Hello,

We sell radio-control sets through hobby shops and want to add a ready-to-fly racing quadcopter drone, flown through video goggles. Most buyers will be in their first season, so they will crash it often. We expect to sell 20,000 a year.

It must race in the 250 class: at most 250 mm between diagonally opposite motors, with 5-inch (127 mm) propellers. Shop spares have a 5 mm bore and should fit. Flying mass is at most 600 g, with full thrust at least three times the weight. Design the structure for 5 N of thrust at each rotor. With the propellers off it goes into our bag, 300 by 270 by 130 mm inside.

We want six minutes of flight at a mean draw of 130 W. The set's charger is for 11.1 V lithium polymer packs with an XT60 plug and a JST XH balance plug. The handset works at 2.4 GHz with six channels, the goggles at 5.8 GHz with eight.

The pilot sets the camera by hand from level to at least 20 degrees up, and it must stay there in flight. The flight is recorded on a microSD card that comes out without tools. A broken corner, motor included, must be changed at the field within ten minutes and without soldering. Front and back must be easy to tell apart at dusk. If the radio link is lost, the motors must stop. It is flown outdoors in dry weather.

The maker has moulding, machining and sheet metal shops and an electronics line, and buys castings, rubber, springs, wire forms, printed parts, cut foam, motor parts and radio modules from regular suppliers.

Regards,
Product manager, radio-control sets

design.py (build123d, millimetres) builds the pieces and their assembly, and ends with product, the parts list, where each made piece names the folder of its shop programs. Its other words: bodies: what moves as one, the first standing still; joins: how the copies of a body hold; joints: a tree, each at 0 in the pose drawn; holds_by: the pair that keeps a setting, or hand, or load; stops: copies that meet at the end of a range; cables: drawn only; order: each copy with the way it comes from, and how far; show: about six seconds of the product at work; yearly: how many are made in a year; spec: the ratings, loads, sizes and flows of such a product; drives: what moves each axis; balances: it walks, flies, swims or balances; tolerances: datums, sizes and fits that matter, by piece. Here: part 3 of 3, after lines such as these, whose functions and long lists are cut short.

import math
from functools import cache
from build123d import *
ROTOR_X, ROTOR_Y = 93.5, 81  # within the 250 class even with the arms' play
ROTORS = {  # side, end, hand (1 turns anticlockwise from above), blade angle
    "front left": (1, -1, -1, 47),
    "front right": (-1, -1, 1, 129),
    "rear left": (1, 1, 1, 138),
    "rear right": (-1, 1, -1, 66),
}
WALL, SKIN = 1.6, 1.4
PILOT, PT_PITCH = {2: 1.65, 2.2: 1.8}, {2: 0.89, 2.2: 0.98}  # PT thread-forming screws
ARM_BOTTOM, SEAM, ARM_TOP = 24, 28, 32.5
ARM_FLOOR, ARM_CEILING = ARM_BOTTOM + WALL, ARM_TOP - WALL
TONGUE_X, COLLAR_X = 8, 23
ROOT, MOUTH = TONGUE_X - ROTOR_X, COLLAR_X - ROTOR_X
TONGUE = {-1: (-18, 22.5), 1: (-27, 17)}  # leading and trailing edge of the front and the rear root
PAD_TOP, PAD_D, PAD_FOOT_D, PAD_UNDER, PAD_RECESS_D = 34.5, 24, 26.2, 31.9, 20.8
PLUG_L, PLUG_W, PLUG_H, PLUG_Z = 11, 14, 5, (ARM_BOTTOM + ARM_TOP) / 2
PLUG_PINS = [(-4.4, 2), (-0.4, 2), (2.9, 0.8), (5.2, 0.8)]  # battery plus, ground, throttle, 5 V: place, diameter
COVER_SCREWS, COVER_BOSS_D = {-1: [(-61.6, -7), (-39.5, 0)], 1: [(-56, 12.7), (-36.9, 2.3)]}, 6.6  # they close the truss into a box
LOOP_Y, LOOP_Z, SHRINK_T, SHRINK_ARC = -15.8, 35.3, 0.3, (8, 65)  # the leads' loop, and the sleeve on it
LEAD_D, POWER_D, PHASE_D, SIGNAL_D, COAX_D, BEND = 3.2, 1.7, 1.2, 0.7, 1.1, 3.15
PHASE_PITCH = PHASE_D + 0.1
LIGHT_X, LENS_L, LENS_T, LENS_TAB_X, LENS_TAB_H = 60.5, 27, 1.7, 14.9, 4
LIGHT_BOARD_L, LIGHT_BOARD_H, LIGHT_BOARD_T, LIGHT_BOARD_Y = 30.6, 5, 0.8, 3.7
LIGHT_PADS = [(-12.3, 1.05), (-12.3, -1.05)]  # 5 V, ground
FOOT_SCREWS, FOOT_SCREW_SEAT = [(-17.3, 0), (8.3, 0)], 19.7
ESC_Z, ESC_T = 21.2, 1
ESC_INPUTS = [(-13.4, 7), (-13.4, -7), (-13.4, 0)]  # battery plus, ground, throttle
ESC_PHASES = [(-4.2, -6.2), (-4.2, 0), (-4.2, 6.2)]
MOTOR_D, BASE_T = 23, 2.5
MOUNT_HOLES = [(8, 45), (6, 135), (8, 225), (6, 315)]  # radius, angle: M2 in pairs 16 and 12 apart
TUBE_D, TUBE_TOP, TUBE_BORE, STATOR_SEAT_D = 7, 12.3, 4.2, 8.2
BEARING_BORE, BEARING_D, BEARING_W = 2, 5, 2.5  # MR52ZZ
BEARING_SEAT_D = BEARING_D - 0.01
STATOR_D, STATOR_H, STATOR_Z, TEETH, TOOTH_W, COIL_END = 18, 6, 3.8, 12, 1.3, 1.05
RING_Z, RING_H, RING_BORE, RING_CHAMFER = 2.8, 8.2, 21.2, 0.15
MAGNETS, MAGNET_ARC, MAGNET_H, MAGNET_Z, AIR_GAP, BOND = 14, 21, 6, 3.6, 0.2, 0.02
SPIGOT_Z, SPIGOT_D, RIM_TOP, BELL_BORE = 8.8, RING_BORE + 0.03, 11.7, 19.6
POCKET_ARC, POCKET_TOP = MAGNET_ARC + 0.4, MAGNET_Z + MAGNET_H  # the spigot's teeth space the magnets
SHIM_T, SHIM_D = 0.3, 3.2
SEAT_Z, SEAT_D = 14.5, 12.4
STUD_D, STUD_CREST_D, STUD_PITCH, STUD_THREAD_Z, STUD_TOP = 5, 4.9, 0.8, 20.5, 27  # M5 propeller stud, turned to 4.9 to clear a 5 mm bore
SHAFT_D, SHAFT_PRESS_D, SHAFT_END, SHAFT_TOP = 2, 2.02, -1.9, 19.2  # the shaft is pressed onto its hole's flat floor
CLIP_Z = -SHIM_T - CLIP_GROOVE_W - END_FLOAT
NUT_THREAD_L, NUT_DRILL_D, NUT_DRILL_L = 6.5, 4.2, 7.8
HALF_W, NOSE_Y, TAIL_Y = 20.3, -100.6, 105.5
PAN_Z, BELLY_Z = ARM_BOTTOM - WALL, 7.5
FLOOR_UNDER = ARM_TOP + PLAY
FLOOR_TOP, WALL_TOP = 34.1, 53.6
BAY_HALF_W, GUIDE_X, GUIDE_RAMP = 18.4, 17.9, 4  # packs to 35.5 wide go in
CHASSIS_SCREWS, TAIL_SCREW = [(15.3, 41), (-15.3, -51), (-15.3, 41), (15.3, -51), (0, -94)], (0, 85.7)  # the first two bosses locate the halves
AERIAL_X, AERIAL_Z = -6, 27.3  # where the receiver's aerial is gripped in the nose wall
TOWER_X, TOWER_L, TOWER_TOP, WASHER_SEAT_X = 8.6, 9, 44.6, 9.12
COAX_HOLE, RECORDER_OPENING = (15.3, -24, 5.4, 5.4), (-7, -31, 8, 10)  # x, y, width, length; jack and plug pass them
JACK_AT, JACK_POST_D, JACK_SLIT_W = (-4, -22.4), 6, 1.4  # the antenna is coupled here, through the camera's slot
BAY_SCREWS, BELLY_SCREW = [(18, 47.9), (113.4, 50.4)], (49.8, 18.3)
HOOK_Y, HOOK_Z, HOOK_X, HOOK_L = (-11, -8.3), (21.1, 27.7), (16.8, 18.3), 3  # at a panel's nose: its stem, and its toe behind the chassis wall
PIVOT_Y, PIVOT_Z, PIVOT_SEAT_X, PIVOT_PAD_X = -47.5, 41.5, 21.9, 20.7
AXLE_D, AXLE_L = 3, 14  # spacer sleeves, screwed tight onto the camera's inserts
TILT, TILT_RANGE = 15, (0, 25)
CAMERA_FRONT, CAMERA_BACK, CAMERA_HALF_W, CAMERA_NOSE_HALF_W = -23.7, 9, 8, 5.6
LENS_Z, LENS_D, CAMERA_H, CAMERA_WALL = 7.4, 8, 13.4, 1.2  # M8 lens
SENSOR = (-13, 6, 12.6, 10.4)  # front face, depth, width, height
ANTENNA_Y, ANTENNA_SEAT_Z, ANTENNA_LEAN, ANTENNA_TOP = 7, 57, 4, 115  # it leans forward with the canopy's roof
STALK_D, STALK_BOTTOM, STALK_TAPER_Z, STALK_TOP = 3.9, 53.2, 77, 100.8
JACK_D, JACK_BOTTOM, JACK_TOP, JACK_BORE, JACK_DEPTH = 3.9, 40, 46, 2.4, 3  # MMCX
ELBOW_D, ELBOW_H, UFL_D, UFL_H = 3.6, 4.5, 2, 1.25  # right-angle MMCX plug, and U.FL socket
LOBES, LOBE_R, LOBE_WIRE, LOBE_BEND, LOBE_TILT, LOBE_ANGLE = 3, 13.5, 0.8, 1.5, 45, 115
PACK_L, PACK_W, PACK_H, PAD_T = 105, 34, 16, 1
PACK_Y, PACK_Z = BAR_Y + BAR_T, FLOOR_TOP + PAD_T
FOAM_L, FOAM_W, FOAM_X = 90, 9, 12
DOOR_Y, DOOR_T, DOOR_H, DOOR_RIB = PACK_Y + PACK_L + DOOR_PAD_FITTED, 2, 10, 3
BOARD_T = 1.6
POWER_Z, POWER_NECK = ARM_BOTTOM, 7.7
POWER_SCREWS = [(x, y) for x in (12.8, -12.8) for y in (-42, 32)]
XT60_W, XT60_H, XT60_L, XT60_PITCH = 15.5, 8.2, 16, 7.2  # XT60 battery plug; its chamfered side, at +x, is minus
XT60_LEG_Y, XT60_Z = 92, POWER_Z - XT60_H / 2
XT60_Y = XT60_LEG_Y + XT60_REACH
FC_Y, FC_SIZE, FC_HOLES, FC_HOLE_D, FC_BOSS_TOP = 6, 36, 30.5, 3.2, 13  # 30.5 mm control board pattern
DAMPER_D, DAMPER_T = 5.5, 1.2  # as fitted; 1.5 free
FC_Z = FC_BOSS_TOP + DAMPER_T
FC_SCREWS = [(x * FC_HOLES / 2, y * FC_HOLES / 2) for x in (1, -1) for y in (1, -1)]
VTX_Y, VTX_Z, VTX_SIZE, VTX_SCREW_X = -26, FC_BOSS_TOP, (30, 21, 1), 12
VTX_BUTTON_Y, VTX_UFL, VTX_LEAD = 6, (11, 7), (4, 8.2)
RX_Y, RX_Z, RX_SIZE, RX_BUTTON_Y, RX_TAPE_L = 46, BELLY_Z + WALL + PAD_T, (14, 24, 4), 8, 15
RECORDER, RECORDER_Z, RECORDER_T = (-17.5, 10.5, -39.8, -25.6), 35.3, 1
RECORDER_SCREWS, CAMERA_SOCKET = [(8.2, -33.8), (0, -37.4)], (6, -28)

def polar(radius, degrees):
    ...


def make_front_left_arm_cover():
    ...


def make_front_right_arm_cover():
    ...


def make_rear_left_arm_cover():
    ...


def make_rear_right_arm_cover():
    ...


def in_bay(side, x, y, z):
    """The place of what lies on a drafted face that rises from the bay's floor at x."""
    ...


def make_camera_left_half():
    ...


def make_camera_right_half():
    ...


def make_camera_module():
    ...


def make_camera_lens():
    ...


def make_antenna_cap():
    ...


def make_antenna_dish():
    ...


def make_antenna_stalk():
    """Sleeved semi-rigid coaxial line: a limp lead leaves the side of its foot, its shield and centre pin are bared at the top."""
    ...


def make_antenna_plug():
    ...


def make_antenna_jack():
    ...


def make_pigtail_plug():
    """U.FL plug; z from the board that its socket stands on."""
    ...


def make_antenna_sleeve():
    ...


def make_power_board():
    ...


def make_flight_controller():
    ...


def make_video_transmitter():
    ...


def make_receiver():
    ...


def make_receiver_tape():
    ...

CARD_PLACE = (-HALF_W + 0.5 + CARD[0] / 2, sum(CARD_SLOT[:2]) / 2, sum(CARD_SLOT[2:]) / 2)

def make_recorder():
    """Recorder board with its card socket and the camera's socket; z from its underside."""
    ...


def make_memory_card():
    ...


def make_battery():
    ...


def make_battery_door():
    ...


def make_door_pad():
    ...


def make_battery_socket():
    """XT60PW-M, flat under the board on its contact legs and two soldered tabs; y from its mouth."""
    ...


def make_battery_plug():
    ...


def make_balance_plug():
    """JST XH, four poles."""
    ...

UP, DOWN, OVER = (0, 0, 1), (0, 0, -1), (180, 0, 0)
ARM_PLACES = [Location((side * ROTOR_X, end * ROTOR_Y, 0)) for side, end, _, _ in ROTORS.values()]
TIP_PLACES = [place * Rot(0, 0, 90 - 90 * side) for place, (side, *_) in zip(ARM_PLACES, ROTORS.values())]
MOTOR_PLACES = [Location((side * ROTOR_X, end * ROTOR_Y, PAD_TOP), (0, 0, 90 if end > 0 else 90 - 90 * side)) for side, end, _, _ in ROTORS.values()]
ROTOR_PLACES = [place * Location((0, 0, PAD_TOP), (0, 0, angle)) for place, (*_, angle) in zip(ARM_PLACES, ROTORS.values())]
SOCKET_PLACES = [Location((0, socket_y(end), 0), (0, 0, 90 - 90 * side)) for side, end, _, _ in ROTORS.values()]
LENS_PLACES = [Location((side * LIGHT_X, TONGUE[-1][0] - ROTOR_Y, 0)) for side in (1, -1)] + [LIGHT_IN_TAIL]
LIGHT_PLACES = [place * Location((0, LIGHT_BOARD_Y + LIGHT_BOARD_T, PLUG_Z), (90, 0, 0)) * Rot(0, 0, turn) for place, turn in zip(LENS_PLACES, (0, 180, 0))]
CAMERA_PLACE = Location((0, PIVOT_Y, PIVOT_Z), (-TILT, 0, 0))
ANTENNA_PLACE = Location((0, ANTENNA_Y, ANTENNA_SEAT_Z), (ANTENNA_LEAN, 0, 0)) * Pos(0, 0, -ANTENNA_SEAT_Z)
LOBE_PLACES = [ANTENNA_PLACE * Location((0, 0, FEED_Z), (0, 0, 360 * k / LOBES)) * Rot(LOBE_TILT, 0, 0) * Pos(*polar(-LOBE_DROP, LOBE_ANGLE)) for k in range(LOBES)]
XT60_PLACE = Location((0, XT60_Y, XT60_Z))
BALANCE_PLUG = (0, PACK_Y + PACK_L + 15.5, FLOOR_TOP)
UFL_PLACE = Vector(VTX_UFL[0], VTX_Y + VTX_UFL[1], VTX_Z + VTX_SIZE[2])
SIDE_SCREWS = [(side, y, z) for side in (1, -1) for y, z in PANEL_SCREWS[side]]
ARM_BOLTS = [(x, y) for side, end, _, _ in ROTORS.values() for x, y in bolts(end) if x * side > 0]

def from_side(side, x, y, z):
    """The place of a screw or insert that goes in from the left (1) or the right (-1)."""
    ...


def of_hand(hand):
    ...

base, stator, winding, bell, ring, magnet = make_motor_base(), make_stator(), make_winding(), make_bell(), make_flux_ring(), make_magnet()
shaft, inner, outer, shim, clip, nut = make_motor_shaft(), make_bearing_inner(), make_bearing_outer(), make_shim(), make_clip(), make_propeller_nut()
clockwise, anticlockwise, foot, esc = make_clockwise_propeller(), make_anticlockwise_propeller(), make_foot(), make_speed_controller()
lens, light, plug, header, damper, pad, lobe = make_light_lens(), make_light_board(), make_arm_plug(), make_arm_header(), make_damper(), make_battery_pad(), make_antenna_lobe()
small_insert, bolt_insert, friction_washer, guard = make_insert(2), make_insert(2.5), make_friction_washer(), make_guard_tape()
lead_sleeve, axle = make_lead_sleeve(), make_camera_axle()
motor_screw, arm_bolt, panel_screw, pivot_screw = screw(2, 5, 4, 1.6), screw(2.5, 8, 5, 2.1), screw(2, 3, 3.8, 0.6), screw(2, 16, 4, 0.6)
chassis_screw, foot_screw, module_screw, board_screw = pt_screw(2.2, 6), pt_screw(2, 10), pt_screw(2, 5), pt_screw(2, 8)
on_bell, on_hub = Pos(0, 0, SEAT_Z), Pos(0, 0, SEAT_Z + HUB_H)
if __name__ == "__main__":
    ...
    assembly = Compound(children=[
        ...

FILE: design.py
        ARM_PLACES[0] * make_front_left_arm_cover(),  # Front left arm cover-1
        ARM_PLACES[1] * make_front_right_arm_cover(),  # Front right arm cover-1
        ARM_PLACES[2] * make_rear_left_arm_cover(),  # Rear left arm cover-1
        ARM_PLACES[3] * make_rear_right_arm_cover(),  # Rear right arm cover-1
        *[Location((x, y, ARM_FLOOR), OVER) * bolt_insert for x, y in ARM_BOLTS],  # Arm insert
        *[Location((x, y, PAN_Z), OVER) * arm_bolt for x, y in ARM_BOLTS],  # Arm bolt with thread lock
        *[place * Pos(TONGUE_X, 0, PLUG_Z) * plug for place in SOCKET_PLACES],  # Arm plug
        *[place * foot for place in TIP_PLACES],  # Foot
        *[place * Pos(0, 0, ESC_Z) * esc for place in TIP_PLACES],  # Speed controller
        *[place * Location((x, y, FOOT_SCREW_SEAT), OVER) * foot_screw for place in TIP_PLACES for x, y in FOOT_SCREWS],  # Foot screw
        *[Location((side * (ROTOR_X + x), end * ROTOR_Y + y, ARM_FLOOR), OVER) * module_screw for side, end, _, _ in ROTORS.values() for x, y in COVER_SCREWS[end]],  # Cover screw
        *[place * lens for place in LENS_PLACES],  # Light lens
        *[place * light for place in LIGHT_PLACES[:2]],  # Front light board
        LIGHT_PLACES[2] * light,  # Tail light board-1

        *[place * base for place in MOTOR_PLACES],  # Motor base
        *[place * Location((*polar(*hole), PAD_UNDER - PAD_TOP), OVER) * motor_screw for place in MOTOR_PLACES for hole in MOUNT_HOLES],  # Motor screw with thread lock
        *[place * stator for place in MOTOR_PLACES],  # Stator
        *[place * winding for place in MOTOR_PLACES],  # Stator winding
        *[place * Pos(0, LOOP_Y + BEND * PHASE_D, LOOP_Z - BEND * PHASE_D) * lead_sleeve for place in ARM_PLACES[2:]],  # Lead sleeve
        *[place * Pos(0, 0, z) * outer for place in MOTOR_PLACES for z in (0, TUBE_TOP - BEARING_W)],  # Bearing outer ring
        *[place * Pos(0, 0, z) * inner for place in MOTOR_PLACES for z in (0, TUBE_TOP - BEARING_W)],  # Bearing inner ring
        *[place * Pos(0, 0, z) * shim for place in ROTOR_PLACES for z in (-SHIM_T, TUBE_TOP)],  # Shim
        *[place * Pos(0, 0, CLIP_Z + 0.02) * clip for place in ROTOR_PLACES],  # Shaft clip
        *[place * shaft for place in ROTOR_PLACES],  # Motor shaft
        *[place * ring for place in ROTOR_PLACES],  # Flux ring
        *[place * Rot(0, 0, 360 * k / MAGNETS) * magnet for place in ROTOR_PLACES for k in range(MAGNETS)],  # Rotor magnet
        *[place * bell for place in of_hand(-1)],  # Left-hand bell
        *[place * bell for place in of_hand(1)],  # Right-hand bell
        *[place * on_hub * nut for place in of_hand(-1)],  # Left-hand propeller nut
        *[place * on_hub * nut for place in of_hand(1)],  # Right-hand propeller nut
        ROTOR_PLACES[0] * on_bell * clockwise,  # Front left propeller-1
        ROTOR_PLACES[1] * on_bell * anticlockwise,  # Front right propeller-1
        ROTOR_PLACES[2] * on_bell * anticlockwise,  # Rear left propeller-1
        ROTOR_PLACES[3] * on_bell * clockwise,  # Rear right propeller-1

        Location((0, 0, POWER_Z)) * make_power_board(),  # Power board-1
        *[place * Pos(0, 0, POWER_Z + BOARD_T) * header for place in SOCKET_PLACES],  # Arm header
        XT60_PLACE * make_battery_socket(),  # Battery socket-1
        Location((0, FC_Y, FC_Z)) * make_flight_controller(),  # Flight controller-1
        *[Location((x, FC_Y + y, FC_BOSS_TOP)) * damper for x, y in FC_SCREWS],  # Damper
        *[Location((x, FC_Y + y, FC_Z + BOARD_T + DAMPER_T), OVER) * damper for x, y in FC_SCREWS],  # Damper
        *[Location((x, FC_Y + y, FC_Z + BOARD_T + DAMPER_T)) * board_screw for x, y in FC_SCREWS],  # Board screw
        Location((0, VTX_Y, VTX_Z)) * make_video_transmitter(),  # Video transmitter-1
        Location(UFL_PLACE) * make_pigtail_plug(),  # Pigtail plug-1
        Location((0, RX_Y + (RX_TAPE_L - RX_SIZE[1]) / 2, BELLY_Z + WALL)) * make_receiver_tape(),  # Receiver tape-1
        Location((0, RX_Y, RX_Z)) * make_receiver(),  # Receiver-1
        Location((0, 0, RECORDER_Z)) * make_recorder(),  # Recorder-1
        Location(CARD_PLACE) * make_memory_card(),  # Memory card-1
        *[Location((x, y, POWER_Z + BOARD_T)) * board_screw for x, y in POWER_SCREWS],  # Board screw
        Location((*TAIL_SCREW, PAN_Z), OVER) * board_screw,  # Board screw-9
        *[Location((k * VTX_SCREW_X, VTX_Y, VTX_Z + VTX_SIZE[2])) * module_screw for k in (1, -1)],  # Module screw
        *[Location((x, y, RECORDER_Z + RECORDER_T)) * module_screw for x, y in RECORDER_SCREWS],  # Module screw

        CAMERA_PLACE * make_camera_left_half(),  # Camera left half-1
        CAMERA_PLACE * make_camera_right_half(),  # Camera right half-1
        CAMERA_PLACE * make_camera_module(),  # Camera module-1
        CAMERA_PLACE * make_camera_lens(),  # Camera lens-1
        *[from_side(side, CAMERA_HALF_W, PIVOT_Y, PIVOT_Z) * small_insert for side in (1, -1)],  # Camera insert
        *[in_bay(side, WASHER_SEAT_X, PIVOT_Y, PIVOT_Z) * friction_washer for side in (1, -1)],  # Friction washer
        *[from_side(side, CAMERA_HALF_W, PIVOT_Y, PIVOT_Z) * axle for side in (1, -1)],  # Camera axle
        *[from_side(side, CAMERA_HALF_W + AXLE_L, PIVOT_Y, PIVOT_Z) * pivot_screw for side in (1, -1)],  # Camera screw with nylon patch

        ANTENNA_PLACE * make_antenna_sleeve(),  # Antenna sleeve-1
        Location(JACK_AT) * make_antenna_jack(),  # Antenna jack-1
        Location(JACK_AT) * make_antenna_plug(),  # Antenna plug-1
        ANTENNA_PLACE * make_antenna_stalk(),  # Antenna stalk-1
        ANTENNA_PLACE * make_antenna_dish(),  # Antenna dish-1
        ANTENNA_PLACE * make_antenna_cap(),  # Antenna cap-1
        *[place * lobe for place in LOBE_PLACES],  # Antenna lobe

        *[Location((k * FOAM_X, PACK_Y + PACK_L / 2, FLOOR_TOP)) * pad for k in (1, -1)],  # Battery pad
        *[in_bay(side, GUIDE_X, *BAY_SCREWS[0]) * guard for side in (1, -1)],  # Guard tape
        Location((0, PACK_Y, PACK_Z)) * make_battery(),  # Battery-1
        Location() * make_battery_door(),  # Battery door-1
        Location((0, DOOR_Y + 0.02, FLOOR_TOP + DOOR_H / 2 + 0.5), (90, 0, 90)) * make_door_pad(),  # Door pad-1
        XT60_PLACE * make_battery_plug(),  # Battery plug-1
        Location(BALANCE_PLUG) * make_balance_plug(),  # Balance plug-1
    ])


# ---------------------------------------------------------------- wiring
# VBAT, 11.1 V: battery, 14 AWG leads, XT60 plug (the main switch), power board. The pack gives 37.5 A lasting and 75 A for ten seconds; hover takes under half
#   of the first, and full throttle 47 A in bursts. A fresh pack could push 55 A, so the flight controller caps the throttle by pack voltage, at 12 A an arm.
#   Each arm header gives 12 A at peak through 20 AWG wires to its speed controller, which drives its motor through three phase wires.
#   All speed controllers are alike; two phase wires are crossed where a rotor would else turn against its hand.
#   A filtered branch with a 0.75 A fuse gives 0.2 A to the video transmitter.
#   The pack has no protection board and the motor rail no fuse, as on such racers: the flight controller reads the pack's voltage, and the charger its cells.
# 5 V, 0.9 A, from the power board's step-down converter: flight controller and receiver 0.15 A, recorder and camera 0.55 A, three lights 0.03 A each, buzzer 0.1 A.
# 3.3 V is made on the flight controller (processor, gyroscope) and on each speed controller.
# Throttle pulses: flight controller, eight-wire lead, power board, arm header, white wire, speed controller.
# Alarm: flight controller, the same lead, the power board's buzzer. It sounds on arming, under 10.5 V and when the radio link is lost.
# Video: camera, recorder, power board, transmitter, U.FL plug, pigtail, MMCX jack on the chassis bar, the antenna's plug and lead.
# Radio: the receiver's coaxial aerial ends in 31 mm of bare core in the nose, ahead of the power board and the pack.
# There is no brake, encoder or stop button: disarming or loss of the radio link stops the pulses, and the motors with them.

RED_WIRE, BLACK_WIRE, WHITE_WIRE, YELLOW_WIRE = "red rubber", "black rubber", "white rubber", "yellow rubber"
POWER_SOCKETS = {"control": (-3, 31), "video": (-VTX_LEAD[0], VTX_Y + VTX_LEAD[1]), "recorder": (-RECORDER_OPENING[0], RECORDER_OPENING[1]), "tail light": (0, 57)}
SOCKET_LIFT = 1.6  # JST SH, side entry: from the board to the wires
FC_SOCKETS = {"power": (-3, 14.6), "receiver": (7.2, 14.6)}


def wire(d, finish, *corners, start=()):
    """A wire on the airframe through straight runs, bent at each corner to a little over three diameters."""
    spots = [Vector(c) for c in corners]
    ways = [(b - a).normalized() for a, b in zip(spots, spots[1:])]
    through = [(spots[0], ways[0])]
    for spot, into, out in zip(spots[1:], ways, ways[1:]):
        leg = BEND * d * math.tan(math.acos(into.dot(out)) / 2)
        through += [(spot - into * leg, into), (spot + out * leg, out)]
    through.append((spots[-1], ways[-1]))
    return {"d": d, "finish": finish, "through": [*start, *(["airframe", [round(v, 2) for v in p], [round(v, 3) for v in way]] for p, way in through)]}


def arm_wires(side, end, hand):
    """Supply, throttle, light and phase wires of one arm, in the arm's own sizes."""
    at = lambda x, y, z: (side * (ROTOR_X + x), end * ROTOR_Y + y, z)
    plug, pads = ROOT + PLUG_L, ESC_Z + ESC_T
    pins = [sum(TONGUE[end]) / 2 + side * y for y, _ in PLUG_PINS]
    wires = []
    for pin, (x, y), d, finish in zip(pins, ESC_INPUTS, (POWER_D, POWER_D, SIGNAL_D), (RED_WIRE, BLACK_WIRE, WHITE_WIRE)):
        lane = 1 + end * side * y / abs(ESC_INPUTS[0][1])
        z, turn = PLUG_Z + 1.5 * (d < POWER_D), plug + 5.6 + 1.8 * (end < 0) * (2 - lane)
        root, tip = (15.2 + 1.4 * lane, 11.4 + 0.9 * lane) if end < 0 else (-20.4 - 1.4 * lane, -13.2 - 1.4 * lane)
        wires.append(wire(d, finish, at(plug, pin, z), at(turn, pin, z), at(turn, root, z), at(x - 9.5 + 5 * lane, tip, z), at(x, side * y, z), at(x, side * y, pads)))
    if end < 0:
        back = TONGUE[end][0] + LIGHT_BOARD_Y + LIGHT_BOARD_T + SIGNAL_D / 2
        for pin, (x, y), finish in zip((pins[3], pins[1]), LIGHT_PADS, (RED_WIRE, BLACK_WIRE)):
            z = PLUG_Z + side * y
            wires.append(wire(SIGNAL_D, finish, at(plug, pin, z), at(plug + 2.4, pin, z), at(plug + 2.4, back, z), at(LIGHT_X - ROTOR_X + x, back, z)))
    coil, sense = PAD_TOP + STATOR_Z - COIL_END, -end * hand
    leads = (-1, 0, 1) if sense > 0 else (-1, 1, 0)
    for k, (x, y) in zip(leads, ESC_PHASES):
        across, pad, crossing = side * k * PHASE_PITCH, side * y, sense < 0 and k == 0
        if end < 0:
            r = 1 - STATOR_D / 2 + 0.1
            way = [at(r, across, coil), at(r, across, 30), at(x - 1.6 * crossing, pad, pads + 2.2)]
        else:
            low = LOOP_Z - 2 * BEND * PHASE_D - 0.1
            way = [at(across, -7, coil), at(across, -9.4, LOOP_Z), at(across, LOOP_Y, LOOP_Z), at(across, LOOP_Y, low), at(across, -10.5, low), at(x, pad, low + 1.4 * crossing)]
        wires.append(wire(PHASE_D, BLACK_WIRE, *way, at(x, pad, pads)))
    return wires


def service_loop(finish, socket_at, k, reach, levels):
    """Wire k of a lead that lies in a U, so that it can be plugged before its two boards come together."""
    x, y = socket_at[0] + k, socket_at[1]
    (start, level, end), turn = levels, reach - k * math.copysign(1, x)
    return wire(SIGNAL_D, finish, (x, y, start), (x, turn, start), (-x, turn, level), (-x, y, level), (-x, y, end))


def battery_wires():
    wires, tail, top = [], PACK_Y + PACK_L, PACK_Z + PACK_H - 3
    for k, finish in ((-1, RED_WIRE), (1, BLACK_WIRE)):
        x, back = k * XT60_PITCH / 2, XT60_Y + XT60_L / 2
        turn = back + BEND * LEAD_D + 0.2
        wires.append(wire(LEAD_D, finish, (k * 8.5, tail, top), (k * 8.5, turn, top), (x, turn, XT60_Z), (x, back, XT60_Z)))
    for k in range(4):
        x, y, z = BALANCE_PLUG[0] + 2.5 * (k - 1.5), BALANCE_PLUG[1] - 3.75, BALANCE_PLUG[2] + 3.3
        wires.append(wire(0.9, BLACK_WIRE if k else RED_WIRE, (x, tail, top), (x, y - 3, top), (x, y - 3, z), (x, y, z)))
    return wires


def board_wires():
    wires, over, under, on_controller = [], POWER_Z + BOARD_T + SOCKET_LIFT, POWER_Z - SOCKET_LIFT, FC_Z + BOARD_T + SOCKET_LIFT
    (x, y), (_, up) = FC_SOCKETS["power"], POWER_SOCKETS["control"]
    for k, finish in enumerate((RED_WIRE, BLACK_WIRE, *[WHITE_WIRE] * 4, YELLOW_WIRE, YELLOW_WIRE)):
        fold = [(FC_Y + y, on_controller), (48, on_controller), (48, under), (up, under)]
        wires.append(wire(SIGNAL_D, finish, *((x + k - 3.5, *spot) for spot in fold)))
    receiver_z, receiver_front = RX_Z + RX_SIZE[2] / 2, RX_Y - RX_SIZE[1] / 2
    for k, finish in zip((-1, 0, 1), (RED_WIRE, BLACK_WIRE, YELLOW_WIRE)):
        x, y = FC_SOCKETS["receiver"]
        wires.append(wire(SIGNAL_D, finish, (x + k, FC_Y + y, on_controller), (x + k, 26.5, on_controller), (4.5 + k, 31, receiver_z), (4.5 + k, receiver_front, receiver_z)))
        wires.append(service_loop(finish, POWER_SOCKETS["video"], -k, -42, (under, 19.3, VTX_Z + VTX_SIZE[2] + 3)))
        wires.append(service_loop(finish, POWER_SOCKETS["recorder"], k, -46, (over, 30.4, RECORDER_Z)))
        (x, y), z = CAMERA_SOCKET, 46.5 + k * 0.8
        lead = [["camera", list((CAMERA_PLACE * Pos(k * 0.75, v, LENS_Z)).position), [0, *polar(1, -TILT)]] for v in (SENSOR[0] + SENSOR[1], CAMERA_BACK + 0.5)]
        wires.append(wire(SIGNAL_D, finish, (k * 0.75, -31, z), (k * 0.75, y + 0.6, z), (x + k, y, z - 1.5), (x + k, y, RECORDER_Z + RECORDER_T + 2), start=lead))
    (x, y), back, high = POWER_SOCKETS["tail light"], TAIL_Y - LIGHT_BOARD_Y - LIGHT_BOARD_T - SIGNAL_D / 2, FLOOR_UNDER - 1
    for k, (u, v), finish in zip((0.5, -0.5), LIGHT_PADS, (RED_WIRE, BLACK_WIRE)):
        lane, z = 5 + k, PLUG_Z + v * 0.9
        wires.append(wire(SIGNAL_D, finish, (x + k, y, over), (x + k, y + 6, over), (lane, y + 11, high), (lane, 87, high), (lane, 95, z), (lane, back, z), (-u, back, z)))
    return wires


def radio_wires():
    """The receiver's aerial, the transmitter's pigtail and the antenna's lead."""
    low, high, lane = RX_Z + RX_SIZE[2] / 2, FLOOR_UNDER - 1, -9.2
    aerial = wire(COAX_D, WHITE_WIRE, (-RX_SIZE[0] / 2, RX_Y + 4, low), (lane, RX_Y - 1, low), (lane, 38, low), (lane, 26, 20.5), (lane, -50.5, 20.5), (lane, -50.5, high),
                  (AERIAL_X + 2, -58, high), (AERIAL_X + 2, -86, high), (AERIAL_X, -95, AERIAL_Z), (AERIAL_X, NOSE_Y - 3, AERIAL_Z), (-2, -126, 30))
    (x, y), rise, level, floor = JACK_AT, 17.3, UFL_PLACE.Z + 1.8, FLOOR_TOP + 1.1
    pigtail = wire(COAX_D, BLACK_WIRE, (UFL_PLACE.X + 1.2, UFL_PLACE.Y - 0.6, level), (rise, y, level), (rise, y, floor), (x, y, floor), (x, y, JACK_BOTTOM))
    foot, elbow = (ANTENNA_PLACE * Pos(0, -STALK_D / 2, STALK_BOTTOM + 0.9)).position, JACK_TOP + ELBOW_H - 1.2
    lead = wire(COAX_D, BLACK_WIRE, (x + ELBOW_D, y, elbow), (x + 5.5, y, elbow), (7, y, 52.8), (7, -8, 53.2), (0, 0, foot.Z), foot)
    return [aerial, pigtail, lead]


CABLES = [w for side, end, hand, _ in ROTORS.values() for w in arm_wires(side, end, hand)] + battery_wires() + board_wires() + radio_wires()

YELLOW, BLACK, ANODISED = "#f2c21a plastic", "#1d1e20 plastic", "#1d1e20 anodised"
NYLON, SHELL, ALLOY = "PA6-GF30", "PC-ABS", "aluminium 6061-T6"
STATOR_UNIT = "wound stator of 1806 brushless motor, 12 teeth, 2280 Kv, 11.1 V 12 A, sensorless"
BEARING_UNIT = "ball bearing MR52ZZ 2x5x2.5"
CAMERA_UNIT = "FPV camera module 600 TVL with M8 lens, 5 V 0.2 A"


def made(name, material, finish, folder=None, **more):
    return {name: {"folder": folder or name.lower().replace(" ", "_").replace("-", "_"), "material": material, "finish": finish, **more}}

def bought(name, what, finish, material=None, grams=None, **more):
    return {name: {"bought": what, "finish": finish, **({"material": material} if material else {}), **({"grams": grams} if grams else {}), **more}}


def thread(male, d, pitch, start, end, at=(0, 0)):
    return {"male": male, "d": d, "pitch": pitch, "from": [*at, start], "to": [*at, end]}


def bought_pt(name, d, length, grams):
    return bought(name, f"PT thread-forming pan head screw for plastics {d}x{length}", "blackened steel", "steel", grams, threads=[thread(True, d, -PT_PITCH[d], 0, -length)])


def copies(name, index, each=1):
    """The copies of a piece that belong to rotor number index."""
    return [f"{name}-{index * each + k + 1}" for k in range(each)]


def rotor_parts(index):
    """Names of the arm, cover, bell, nut and propeller of rotor number index."""
    name, (_, _, hand, _) = list(ROTORS.items())[index]
    title, threaded, number = name.capitalize(), "Right-hand" if hand > 0 else "Left-hand", index // 2 + 1
    return f"{title} arm-1", f"{title} arm cover-1", f"{threaded} bell-{number}", f"{threaded} propeller nut-{number}", f"{title} propeller-1"


def rotor_body(index):
    _, _, bell, nut, screw_name = rotor_parts(index)
    return [bell, nut, screw_name, *copies("Flux ring", index), *copies("Rotor magnet", index, MAGNETS), *copies("Motor shaft", index), *copies("Shaft clip", index),
            *copies("Shim", index, 2), *copies("Bearing inner ring", index, 2)]


def rotor_joins(index):
    shell, _, bell, _, _ = rotor_parts(index)
    base, ring, shaft = (f"{name}-{index + 1}" for name in ("Motor base", "Flux ring", "Motor shaft"))
    return [[ring, bell, "press"], [shaft, bell, "press"], [f"Stator-{index + 1}", base, "glue"], [f"Arm header-{index + 1}", "Power board-1", "solder"],
            *[[magnet, ring, "glue"] for magnet in copies("Rotor magnet", index, MAGNETS)],
            *[[outer, base, "press"] for outer in copies("Bearing outer ring", index, 2)],  # with retaining compound
            *[[insert, shell, "press"] for insert in copies("Arm insert", index, 2)]]  # knurled and melted in


def leaning(*way):
    """A direction that leans with the antenna."""
    return [round(v, 4) for v in Vector(way).rotate(Axis.X, ANTENNA_LEAN)]


def put(names, way=None, travel=30):
    return {"put": [names] if isinstance(names, str) else names, **({"from": list(way), "travel": travel} if way else {})}


def hooked_on(panel, side):
    """A panel's hook goes through its notch and forward; then its tail swings in."""
    return {"put": [panel], "turn": {"at": [side * HALF_W, HOOK_Y[0], SEAM], "axis": [0, 0, 1], "angle": -4 * side}, "path": [[0, HOOK_L + 0.3, 0], [side * 30, 0, 0]]}


def arm_steps(index):
    """One arm is built aside: its rotor, which is balanced to G6.3 with a dab of resin, then its motor, then the arm round them."""
    name, (_, end, _, angle) = list(ROTORS.items())[index]
    shell, cover, bell, _, _ = rotor_parts(index)
    one = lambda piece: copies(piece, index)
    (low_shim, high_shim), rings = copies("Shim", index, 2), list(zip(copies("Bearing outer ring", index, 2), copies("Bearing inner ring", index, 2)))
    fittings = [put(one("Light lens"), DOWN), put(one("Front light board"), DOWN)] if end < 0 else [put(copies("Lead sleeve", index - 2), AHEAD)]
    return [
        {"group": f"{name} rotor", "steps": [put(bell), put(one("Flux ring"), DOWN), put(copies("Rotor magnet", index, MAGNETS), DOWN), put(one("Motor shaft"), DOWN), put(high_shim, DOWN)]},
        {"group": f"{name} motor", "steps": [put(one("Motor base")), put(list(rings[0]), DOWN), put(list(rings[1]), UP), put(one("Stator") + one("Stator winding"), UP),
                                             put(f"@{name} rotor", UP), put(low_shim, DOWN), put(one("Shaft clip"), (*polar(-1, angle), 0), 16)]},
        {"group": f"{name} arm", "steps": [put(shell), put(copies("Arm insert", index, 2), DOWN), put(f"@{name} motor", UP), put(copies("Motor screw with thread lock", index, 4), DOWN),
                                           put(one("Arm plug"), DOWN), *fittings, put(cover, DOWN), put(copies("Cover screw", index, 2), DOWN),
                                           put(one("Speed controller"), DOWN), put(one("Foot"), DOWN), put(copies("Foot screw", index, 2), DOWN)]},
    ]


def numbered(name, first, last):
    return [f"{name}-{k}" for k in range(first, last + 1)]


LEFT, RIGHT, AHEAD, ASTERN = (1, 0, 0), (-1, 0, 0), (0, -1, 0), (0, 1, 0)
EACH_ROTOR = range(len(ROTORS))

product = {
    "name": "RISE Vusion 250 FPV racing quadcopter drone",
    "yearly": 20000,
    "pieces": {
        **made("Lower chassis", NYLON, BLACK), **made("Upper chassis", NYLON, BLACK), **made("Top deck", SHELL, BLACK),
        **made("Left panel", SHELL, YELLOW), **made("Right panel", SHELL, YELLOW), **made("Canopy", SHELL, YELLOW),
        **{k: v for name, (_, end, _, _) in ROTORS.items() for part in ("arm", "arm cover") for k, v in made(f"{name.capitalize()} {part}", NYLON, BLACK if end > 0 else YELLOW).items()},
        **{k: v for name, (_, end, hand, _) in ROTORS.items()
           for k, v in made(f"{name.capitalize()} propeller", NYLON, BLACK if end > 0 else YELLOW, "anticlockwise_propeller" if hand > 0 else "clockwise_propeller").items()},
        **made("Foot", "PA6", BLACK), **made("Light lens", "PC", "clear"),
        **made("Motor base", ALLOY, ANODISED, threads=[thread(False, 2, 0.4, 0, BASE_T, polar(*hole)) for hole in MOUNT_HOLES]),
        **made("Flux ring", "mild steel S235", "black paint"), **made("Motor shaft", "stainless steel 420", "stainless steel"),
        **made("Left-hand bell", ALLOY, ANODISED, threads=[thread(True, STUD_D, STUD_PITCH, STUD_THREAD_Z, STUD_TOP)]),
        **made("Right-hand bell", ALLOY, ANODISED, threads=[thread(True, STUD_D, STUD_PITCH, STUD_THREAD_Z, STUD_TOP)]),
        **made("Left-hand propeller nut", ALLOY, ANODISED, threads=[thread(False, STUD_D, STUD_PITCH, 0, NUT_THREAD_L)]),
        **made("Right-hand propeller nut", ALLOY, ANODISED, threads=[thread(False, STUD_D, STUD_PITCH, 0, NUT_THREAD_L)]),
        **made("Camera left half", "ABS", BLACK), **made("Camera right half", "ABS", BLACK),
        **made("Antenna cap", "ASA", BLACK), **made("Antenna dish", "ASA", BLACK), **made("Antenna sleeve", "TPE", "black rubber"), **made("Antenna lobe", "copper", "copper"),
        **made("Battery door", "PA6", BLACK), **made("Door pad", "foam", "black rubber"),
        **made("Battery pad", "foam", "black rubber"), **made("Receiver tape", "foam", "black rubber"), **made("Guard tape", "PET", BLACK),
        **made("Power board", "FR4", "green plastic"), **made("Flight controller", "FR4", "green plastic"), **made("Speed controller", "FR4", "green plastic"),
        **made("Front light board", "FR4", "white plastic"), **made("Tail light board", "FR4", "white plastic"),
        **bought("Stator", STATOR_UNIT, "steel", "electrical steel M270-35A", 4.6), **bought("Stator winding", STATOR_UNIT, "copper", "copper", 2.8),
        **bought("Rotor magnet", "neodymium arc magnet N48H for 1806 rotor, nickel plated", "nickel", "neodymium", 0.225),
        **bought("Bearing outer ring", BEARING_UNIT, "steel", "bearing steel 100Cr6", 0.12), **bought("Bearing inner ring", BEARING_UNIT, "steel", "bearing steel 100Cr6", 0.07),
        **bought("Shim", "shim ring 2x3.2x0.3", "brass", "brass C260", 0.01), **bought("Shaft clip", "DIN6799 1.5", "blackened steel"),
        **bought("Arm plug", "keyed 2+2 pole cable plug, 20 A", BLACK, "PA6", 1.4), **bought("Arm header", "keyed 2+2 pole right-angle board header, 20 A", BLACK, "PA6", 1.2),
        **bought("Battery socket", "XT60PW-M board socket, 60 A", YELLOW, "PA6", 3.5), **bought("Battery plug", "XT60 plug, 60 A", YELLOW, "PA6", 3.5),
        **bought("Balance plug", "JST XH 4 pole balance plug", "white plastic", "PA6", 0.4),
        **bought("Battery", "LiPo battery pack 3S 11.1 V 1.5 Ah 25C", "#26282c plastic", "lithium polymer", 120),
        **bought("Lead sleeve", "heat-shrink tube 4.8 x 4, on the motor's leads", "black rubber", "rubber", 0.02),
        **bought("Damper", "silicone top-hat damper for M2", "blue rubber", "silicone", 0.04),
        **bought("Video transmitter", "5.8 GHz video transmitter module 200 mW with channel button, 7 to 17 V 0.2 A", "steel", "FR4", 6),
        **bought("Receiver", "2.4 GHz 6 channel radio receiver module with bind button and coaxial aerial, 5 V 0.04 A", "#30343a plastic", "FR4", 2.5),
        **bought("Recorder", "720p video recorder module with push-push microSD socket, 5 V 0.35 A", "green plastic", "FR4", 4),
        **bought("Memory card", "microSD card", BLACK, "ABS", 0.25),
        **bought("Camera module", CAMERA_UNIT, "#2b2c30 plastic", "ABS", 4), **bought("Camera lens", CAMERA_UNIT, "#10141c paint", "glass", 0.1),
        **bought("Antenna stalk", "sleeved semi-rigid 50 ohm coaxial line with a 1.13 lead", BLACK, "copper", 2),
        **bought("Antenna plug", "right-angle MMCX plug on the antenna's lead", "brass", "brass C360", 0.45),
        **bought("Antenna jack", "MMCX jack on a 1.13 coaxial pigtail", "brass", "brass C360", 0.45), **bought("Pigtail plug", "U.FL plug on the pigtail", "brass", "brass C360", 0.05),
        **bought_pt("Chassis screw", 2.2, 6, 0.24), **bought_pt("Foot screw", 2, 10, 0.27), **bought_pt("Board screw", 2, 8, 0.23), **bought_pt("Module screw", 2, 5, 0.17),
        **bought_pt("Cover screw", 2, 5, 0.17), **bought("Camera axle", "spacer sleeve 2.1x3x14", "brass", "brass C360", 0.43),
        **bought("Motor screw with thread lock", "ISO7045 M2x5", "blackened steel"), **bought("Arm bolt with thread lock", "ISO7045 M2.5x8", "blackened steel"),
        **bought("Camera screw with nylon patch", "wafer head screw M2x16 with nylon locking patch", "blackened steel", "steel", 0.38, threads=[thread(True, 2, 0.4, 0, -16)]),
        **bought("Friction washer", "self-adhesive EPDM washer 3.2x6x1.5", "black rubber", "EPDM rubber", 0.04),
        **bought("Panel screw with nylon patch", "wafer head screw M2x3 with nylon locking patch", "blackened steel", "steel", 0.12, threads=[thread(True, 2, 0.4, 0, -3)]),
        **bought("Panel insert", "INSERT M2x2.5", "brass"), **bought("Camera insert", "INSERT M2x2.5", "brass"), **bought("Arm insert", "INSERT M2.5x4", "brass"),
    },
    "bodies": {
        "airframe": ["Lower chassis-1"],
        **{f"{name} rotor": rotor_body(k) for k, name in enumerate(ROTORS)},
        "camera": ["Camera left half-1", "Camera right half-1", "Camera module-1", "Camera lens-1",
                   *(name for piece in ("Camera insert", "Camera axle", "Camera screw with nylon patch") for name in numbered(piece, 1, 2))],
    },
    "joins": [
        *[join for k in EACH_ROTOR for join in rotor_joins(k)],
        # Knurled and melted in
        *[[f"Panel insert-{k + 1}", "Upper chassis-1" if z > SEAM else "Lower chassis-1", "press"] for k, (_, _, z) in enumerate(SIDE_SCREWS)],
        ["Camera insert-1", "Camera left half-1", "press"], ["Camera insert-2", "Camera right half-1", "press"],
        ["Camera left half-1", "Camera right half-1", "glue"], ["Camera lens-1", "Camera module-1", "glue"], ["Battery socket-1", "Power board-1", "solder"],
        # Held by sprung contacts, a push-push latch and a snap ring
        ["Battery plug-1", "Battery socket-1", "press"], ["Memory card-1", "Recorder-1", "press"], ["Antenna plug-1", "Antenna jack-1", "press"],
        ["Pigtail plug-1", "Video transmitter-1", "press"],
        ["Receiver tape-1", "Lower chassis-1", "glue"], ["Receiver-1", "Receiver tape-1", "glue"],
        *[[name, "Upper chassis-1", "glue"] for piece in ("Battery pad", "Guard tape", "Friction washer") for name in numbered(piece, 1, 2)],
        ["Battery door-1", "Upper chassis-1", "snap"], ["Door pad-1", "Battery door-1", "glue"],
        ["Antenna sleeve-1", "Canopy-1", "snap"], ["Antenna stalk-1", "Antenna sleeve-1", "press"], ["Antenna jack-1", "Upper chassis-1", "glue"],
        ["Antenna dish-1", "Antenna stalk-1", "glue"], *[[name, "Antenna stalk-1", "solder"] for name in numbered("Antenna lobe", 1, LOBES)],
        ["Antenna cap-1", "Antenna dish-1", "weld"],  # ultrasonic, on a ridge that melts away
    ],
    "joints": [
        *[{"name": name, "type": "hinge", "on": "airframe", "moves": f"{name} rotor", "at": [side * ROTOR_X, end * ROTOR_Y, PAD_TOP], "axis": [0, 0, 1]}
          for name, (side, end, _, _) in ROTORS.items()],
        {"name": "camera tilt", "type": "hinge", "on": "airframe", "moves": "camera", "at": [0, PIVOT_Y, PIVOT_Z], "axis": [-1, 0, 0],
         "range": [limit - TILT for limit in TILT_RANGE], "holds_by": ["Friction washer-1", "Camera left half-1"]},
    ],
    "stops": [{"joint": "camera tilt", "at": limit - TILT, "between": ["Camera left half-1", "Upper chassis-1"]} for limit in TILT_RANGE],
    # 4.2 mN m/A: 9.4 A lasting and 12 A at peak; 21,000 rpm at 12 A on 11.1 V, and about 17,500 under the propeller as the pack sags
    "drives": [{"joint": name, "by": [f"Stator-{k + 1}", f"Flux ring-{k + 1}"], "rated": 0.039, "peak": 0.05, "speed": 126000, "brake": False} for k, name in enumerate(ROTORS)],
    "balances": True,
    "tolerances": {
        "Motor base": {"general": "ISO 2768-fH", "datums": [[TUBE_D / 2, 0, 0], [0, 0, BEARING_W / 2]],
                       "features": [{"at": [0, 0, z], "d": BEARING_SEAT_D, "size": "JS6", "position": 0.02, "ra": 0.8} for z in (BEARING_W / 2, TUBE_TOP - BEARING_W / 2)]},
        "Motor shaft": {"general": "ISO 2768-fH", "features": [{"at": [d / 2, 0, z], "size": "h5", "ra": 0.4} for d, z in ((SHAFT_D, TUBE_TOP / 2), (SHAFT_PRESS_D, SEAT_Z))]},
        **{f"{hand} bell": {"general": "ISO 2768-fH", "features": [{"at": [0, 0, SEAT_Z], "d": SHAFT_D, "size": "H6"}, {"at": [SPIGOT_D / 2, 0, POCKET_TOP + 0.7], "size": "js6"}]}
           for hand in ("Left-hand", "Right-hand")},
        "Flux ring": {"general": "ISO 2768-fH", "features": [{"at": [0, 0, RING_Z + RING_H / 2], "d": RING_BORE, "size": "JS6"}]},
    },
    "cables": CABLES,
    "order": [
        put("Lower chassis-1"), put("Panel insert-5", RIGHT),
        put(numbered("Damper", 1, 4), UP), put("Flight controller-1", UP), put(numbered("Damper", 5, 8), UP), put(numbered("Board screw", 1, 4), UP),
        put("Video transmitter-1", UP), put(numbered("Module screw", 1, 2), UP), put("Pigtail plug-1", UP), put("Receiver tape-1", UP), put("Receiver-1", UP),
        {"group": "power", "steps": [put("Power board-1"), put(numbered("Arm header", 1, 4), UP), put("Battery socket-1", DOWN)]},
        put("@power", UP), put(numbered("Board screw", 5, 8), UP), put("Light lens-3", UP), put("Tail light board-1", UP),
        {"group": "bay", "steps": [put("Upper chassis-1"), put(numbered("Panel insert", 1, 2), LEFT), put(numbered("Panel insert", 3, 4), RIGHT), put("Recorder-1", UP),
                                   put(numbered("Module screw", 3, 4), UP), put(numbered("Battery pad", 1, 2), UP), put("Guard tape-1", RIGHT, 10), put("Guard tape-2", LEFT, 10),
                                   put("Friction washer-1", RIGHT, 8), put("Friction washer-2", LEFT, 8)]},
        put("@bay", UP, 40), put(numbered("Chassis screw", 1, 5), DOWN), put("Board screw-9", DOWN), put("Antenna jack-1", UP), put("Top deck-1", UP),
        hooked_on("Left panel-1", 1), put(numbered("Panel screw with nylon patch", 1, 2), LEFT),
        hooked_on("Right panel-1", -1), put(numbered("Panel screw with nylon patch", 3, 5), RIGHT),
        {"group": "antenna", "steps": [put("Antenna stalk-1"), put("Antenna dish-1", leaning(*UP)),
                                       *[put(name, leaning(*polar(1, 360 * k / LOBES + 30), 0.6), 25) for k, name in enumerate(numbered("Antenna lobe", 1, LOBES))],
                                       put("Antenna cap-1", leaning(*UP))]},
        {"group": "canopy", "steps": [put("Canopy-1"), put("Antenna sleeve-1", leaning(*DOWN), 20), put("@antenna", leaning(*UP), 20)]},
        put("@canopy", AHEAD, 150), put("Chassis screw-6", DOWN), put("Antenna plug-1", UP),
        *[step for k in EACH_ROTOR for step in arm_steps(k)],
        *[put(f"@{name} arm", (side, 0, 0)) for name, (side, *_) in ROTORS.items()], put(numbered("Arm bolt with thread lock", 1, 8), DOWN),
        {"group": "camera", "steps": [put("Camera right half-1"), put("Camera insert-2", RIGHT), put(["Camera module-1", "Camera lens-1"], LEFT), put("Camera left half-1", LEFT),
                                      put("Camera insert-1", LEFT)]},
        put("@camera", UP), put("Camera axle-1", LEFT), put("Camera axle-2", RIGHT),
        put("Camera screw with nylon patch-1", LEFT), put("Camera screw with nylon patch-2", RIGHT), put("Memory card-1", RIGHT, 18),
        {"group": "door", "steps": [put("Battery door-1"), put("Door pad-1", AHEAD)]},
        put("Battery-1", ASTERN, 160), put("@door", ASTERN, 50), put("Battery plug-1", ASTERN, 45), put("Balance plug-1", ASTERN, 45),
        put([rotor_parts(k)[4] for k in EACH_ROTOR], UP), put([rotor_parts(k)[3] for k in EACH_ROTOR], UP),
    ],
    "show": [
        {"light": True, "seconds": 0.5},
        {"move": {"camera tilt": TILT_RANGE[0] - TILT}, "seconds": 0.6},
        {"move": {"camera tilt": TILT_RANGE[1] - TILT}, "seconds": 0.8},
        {"move": {name: 360 * rotor[2] for name, rotor in ROTORS.items()}, "seconds": 1.3},
        {"move": {name: 3600 * rotor[2] for name, rotor in ROTORS.items()}, "seconds": 3, "steady": True},
    ],
    "spec": {"size": [None, None, 110], "grams": 502, "volts": 11.1, "watts": 130, "run_hours": 0.1, "use": "outdoor",
             "loads": [{"on": f"Motor base-{k + 1}", "newtons": 5, "way": list(UP)} for k in EACH_ROTOR[::2]]},  # full thrust; the right arms mirror these
}
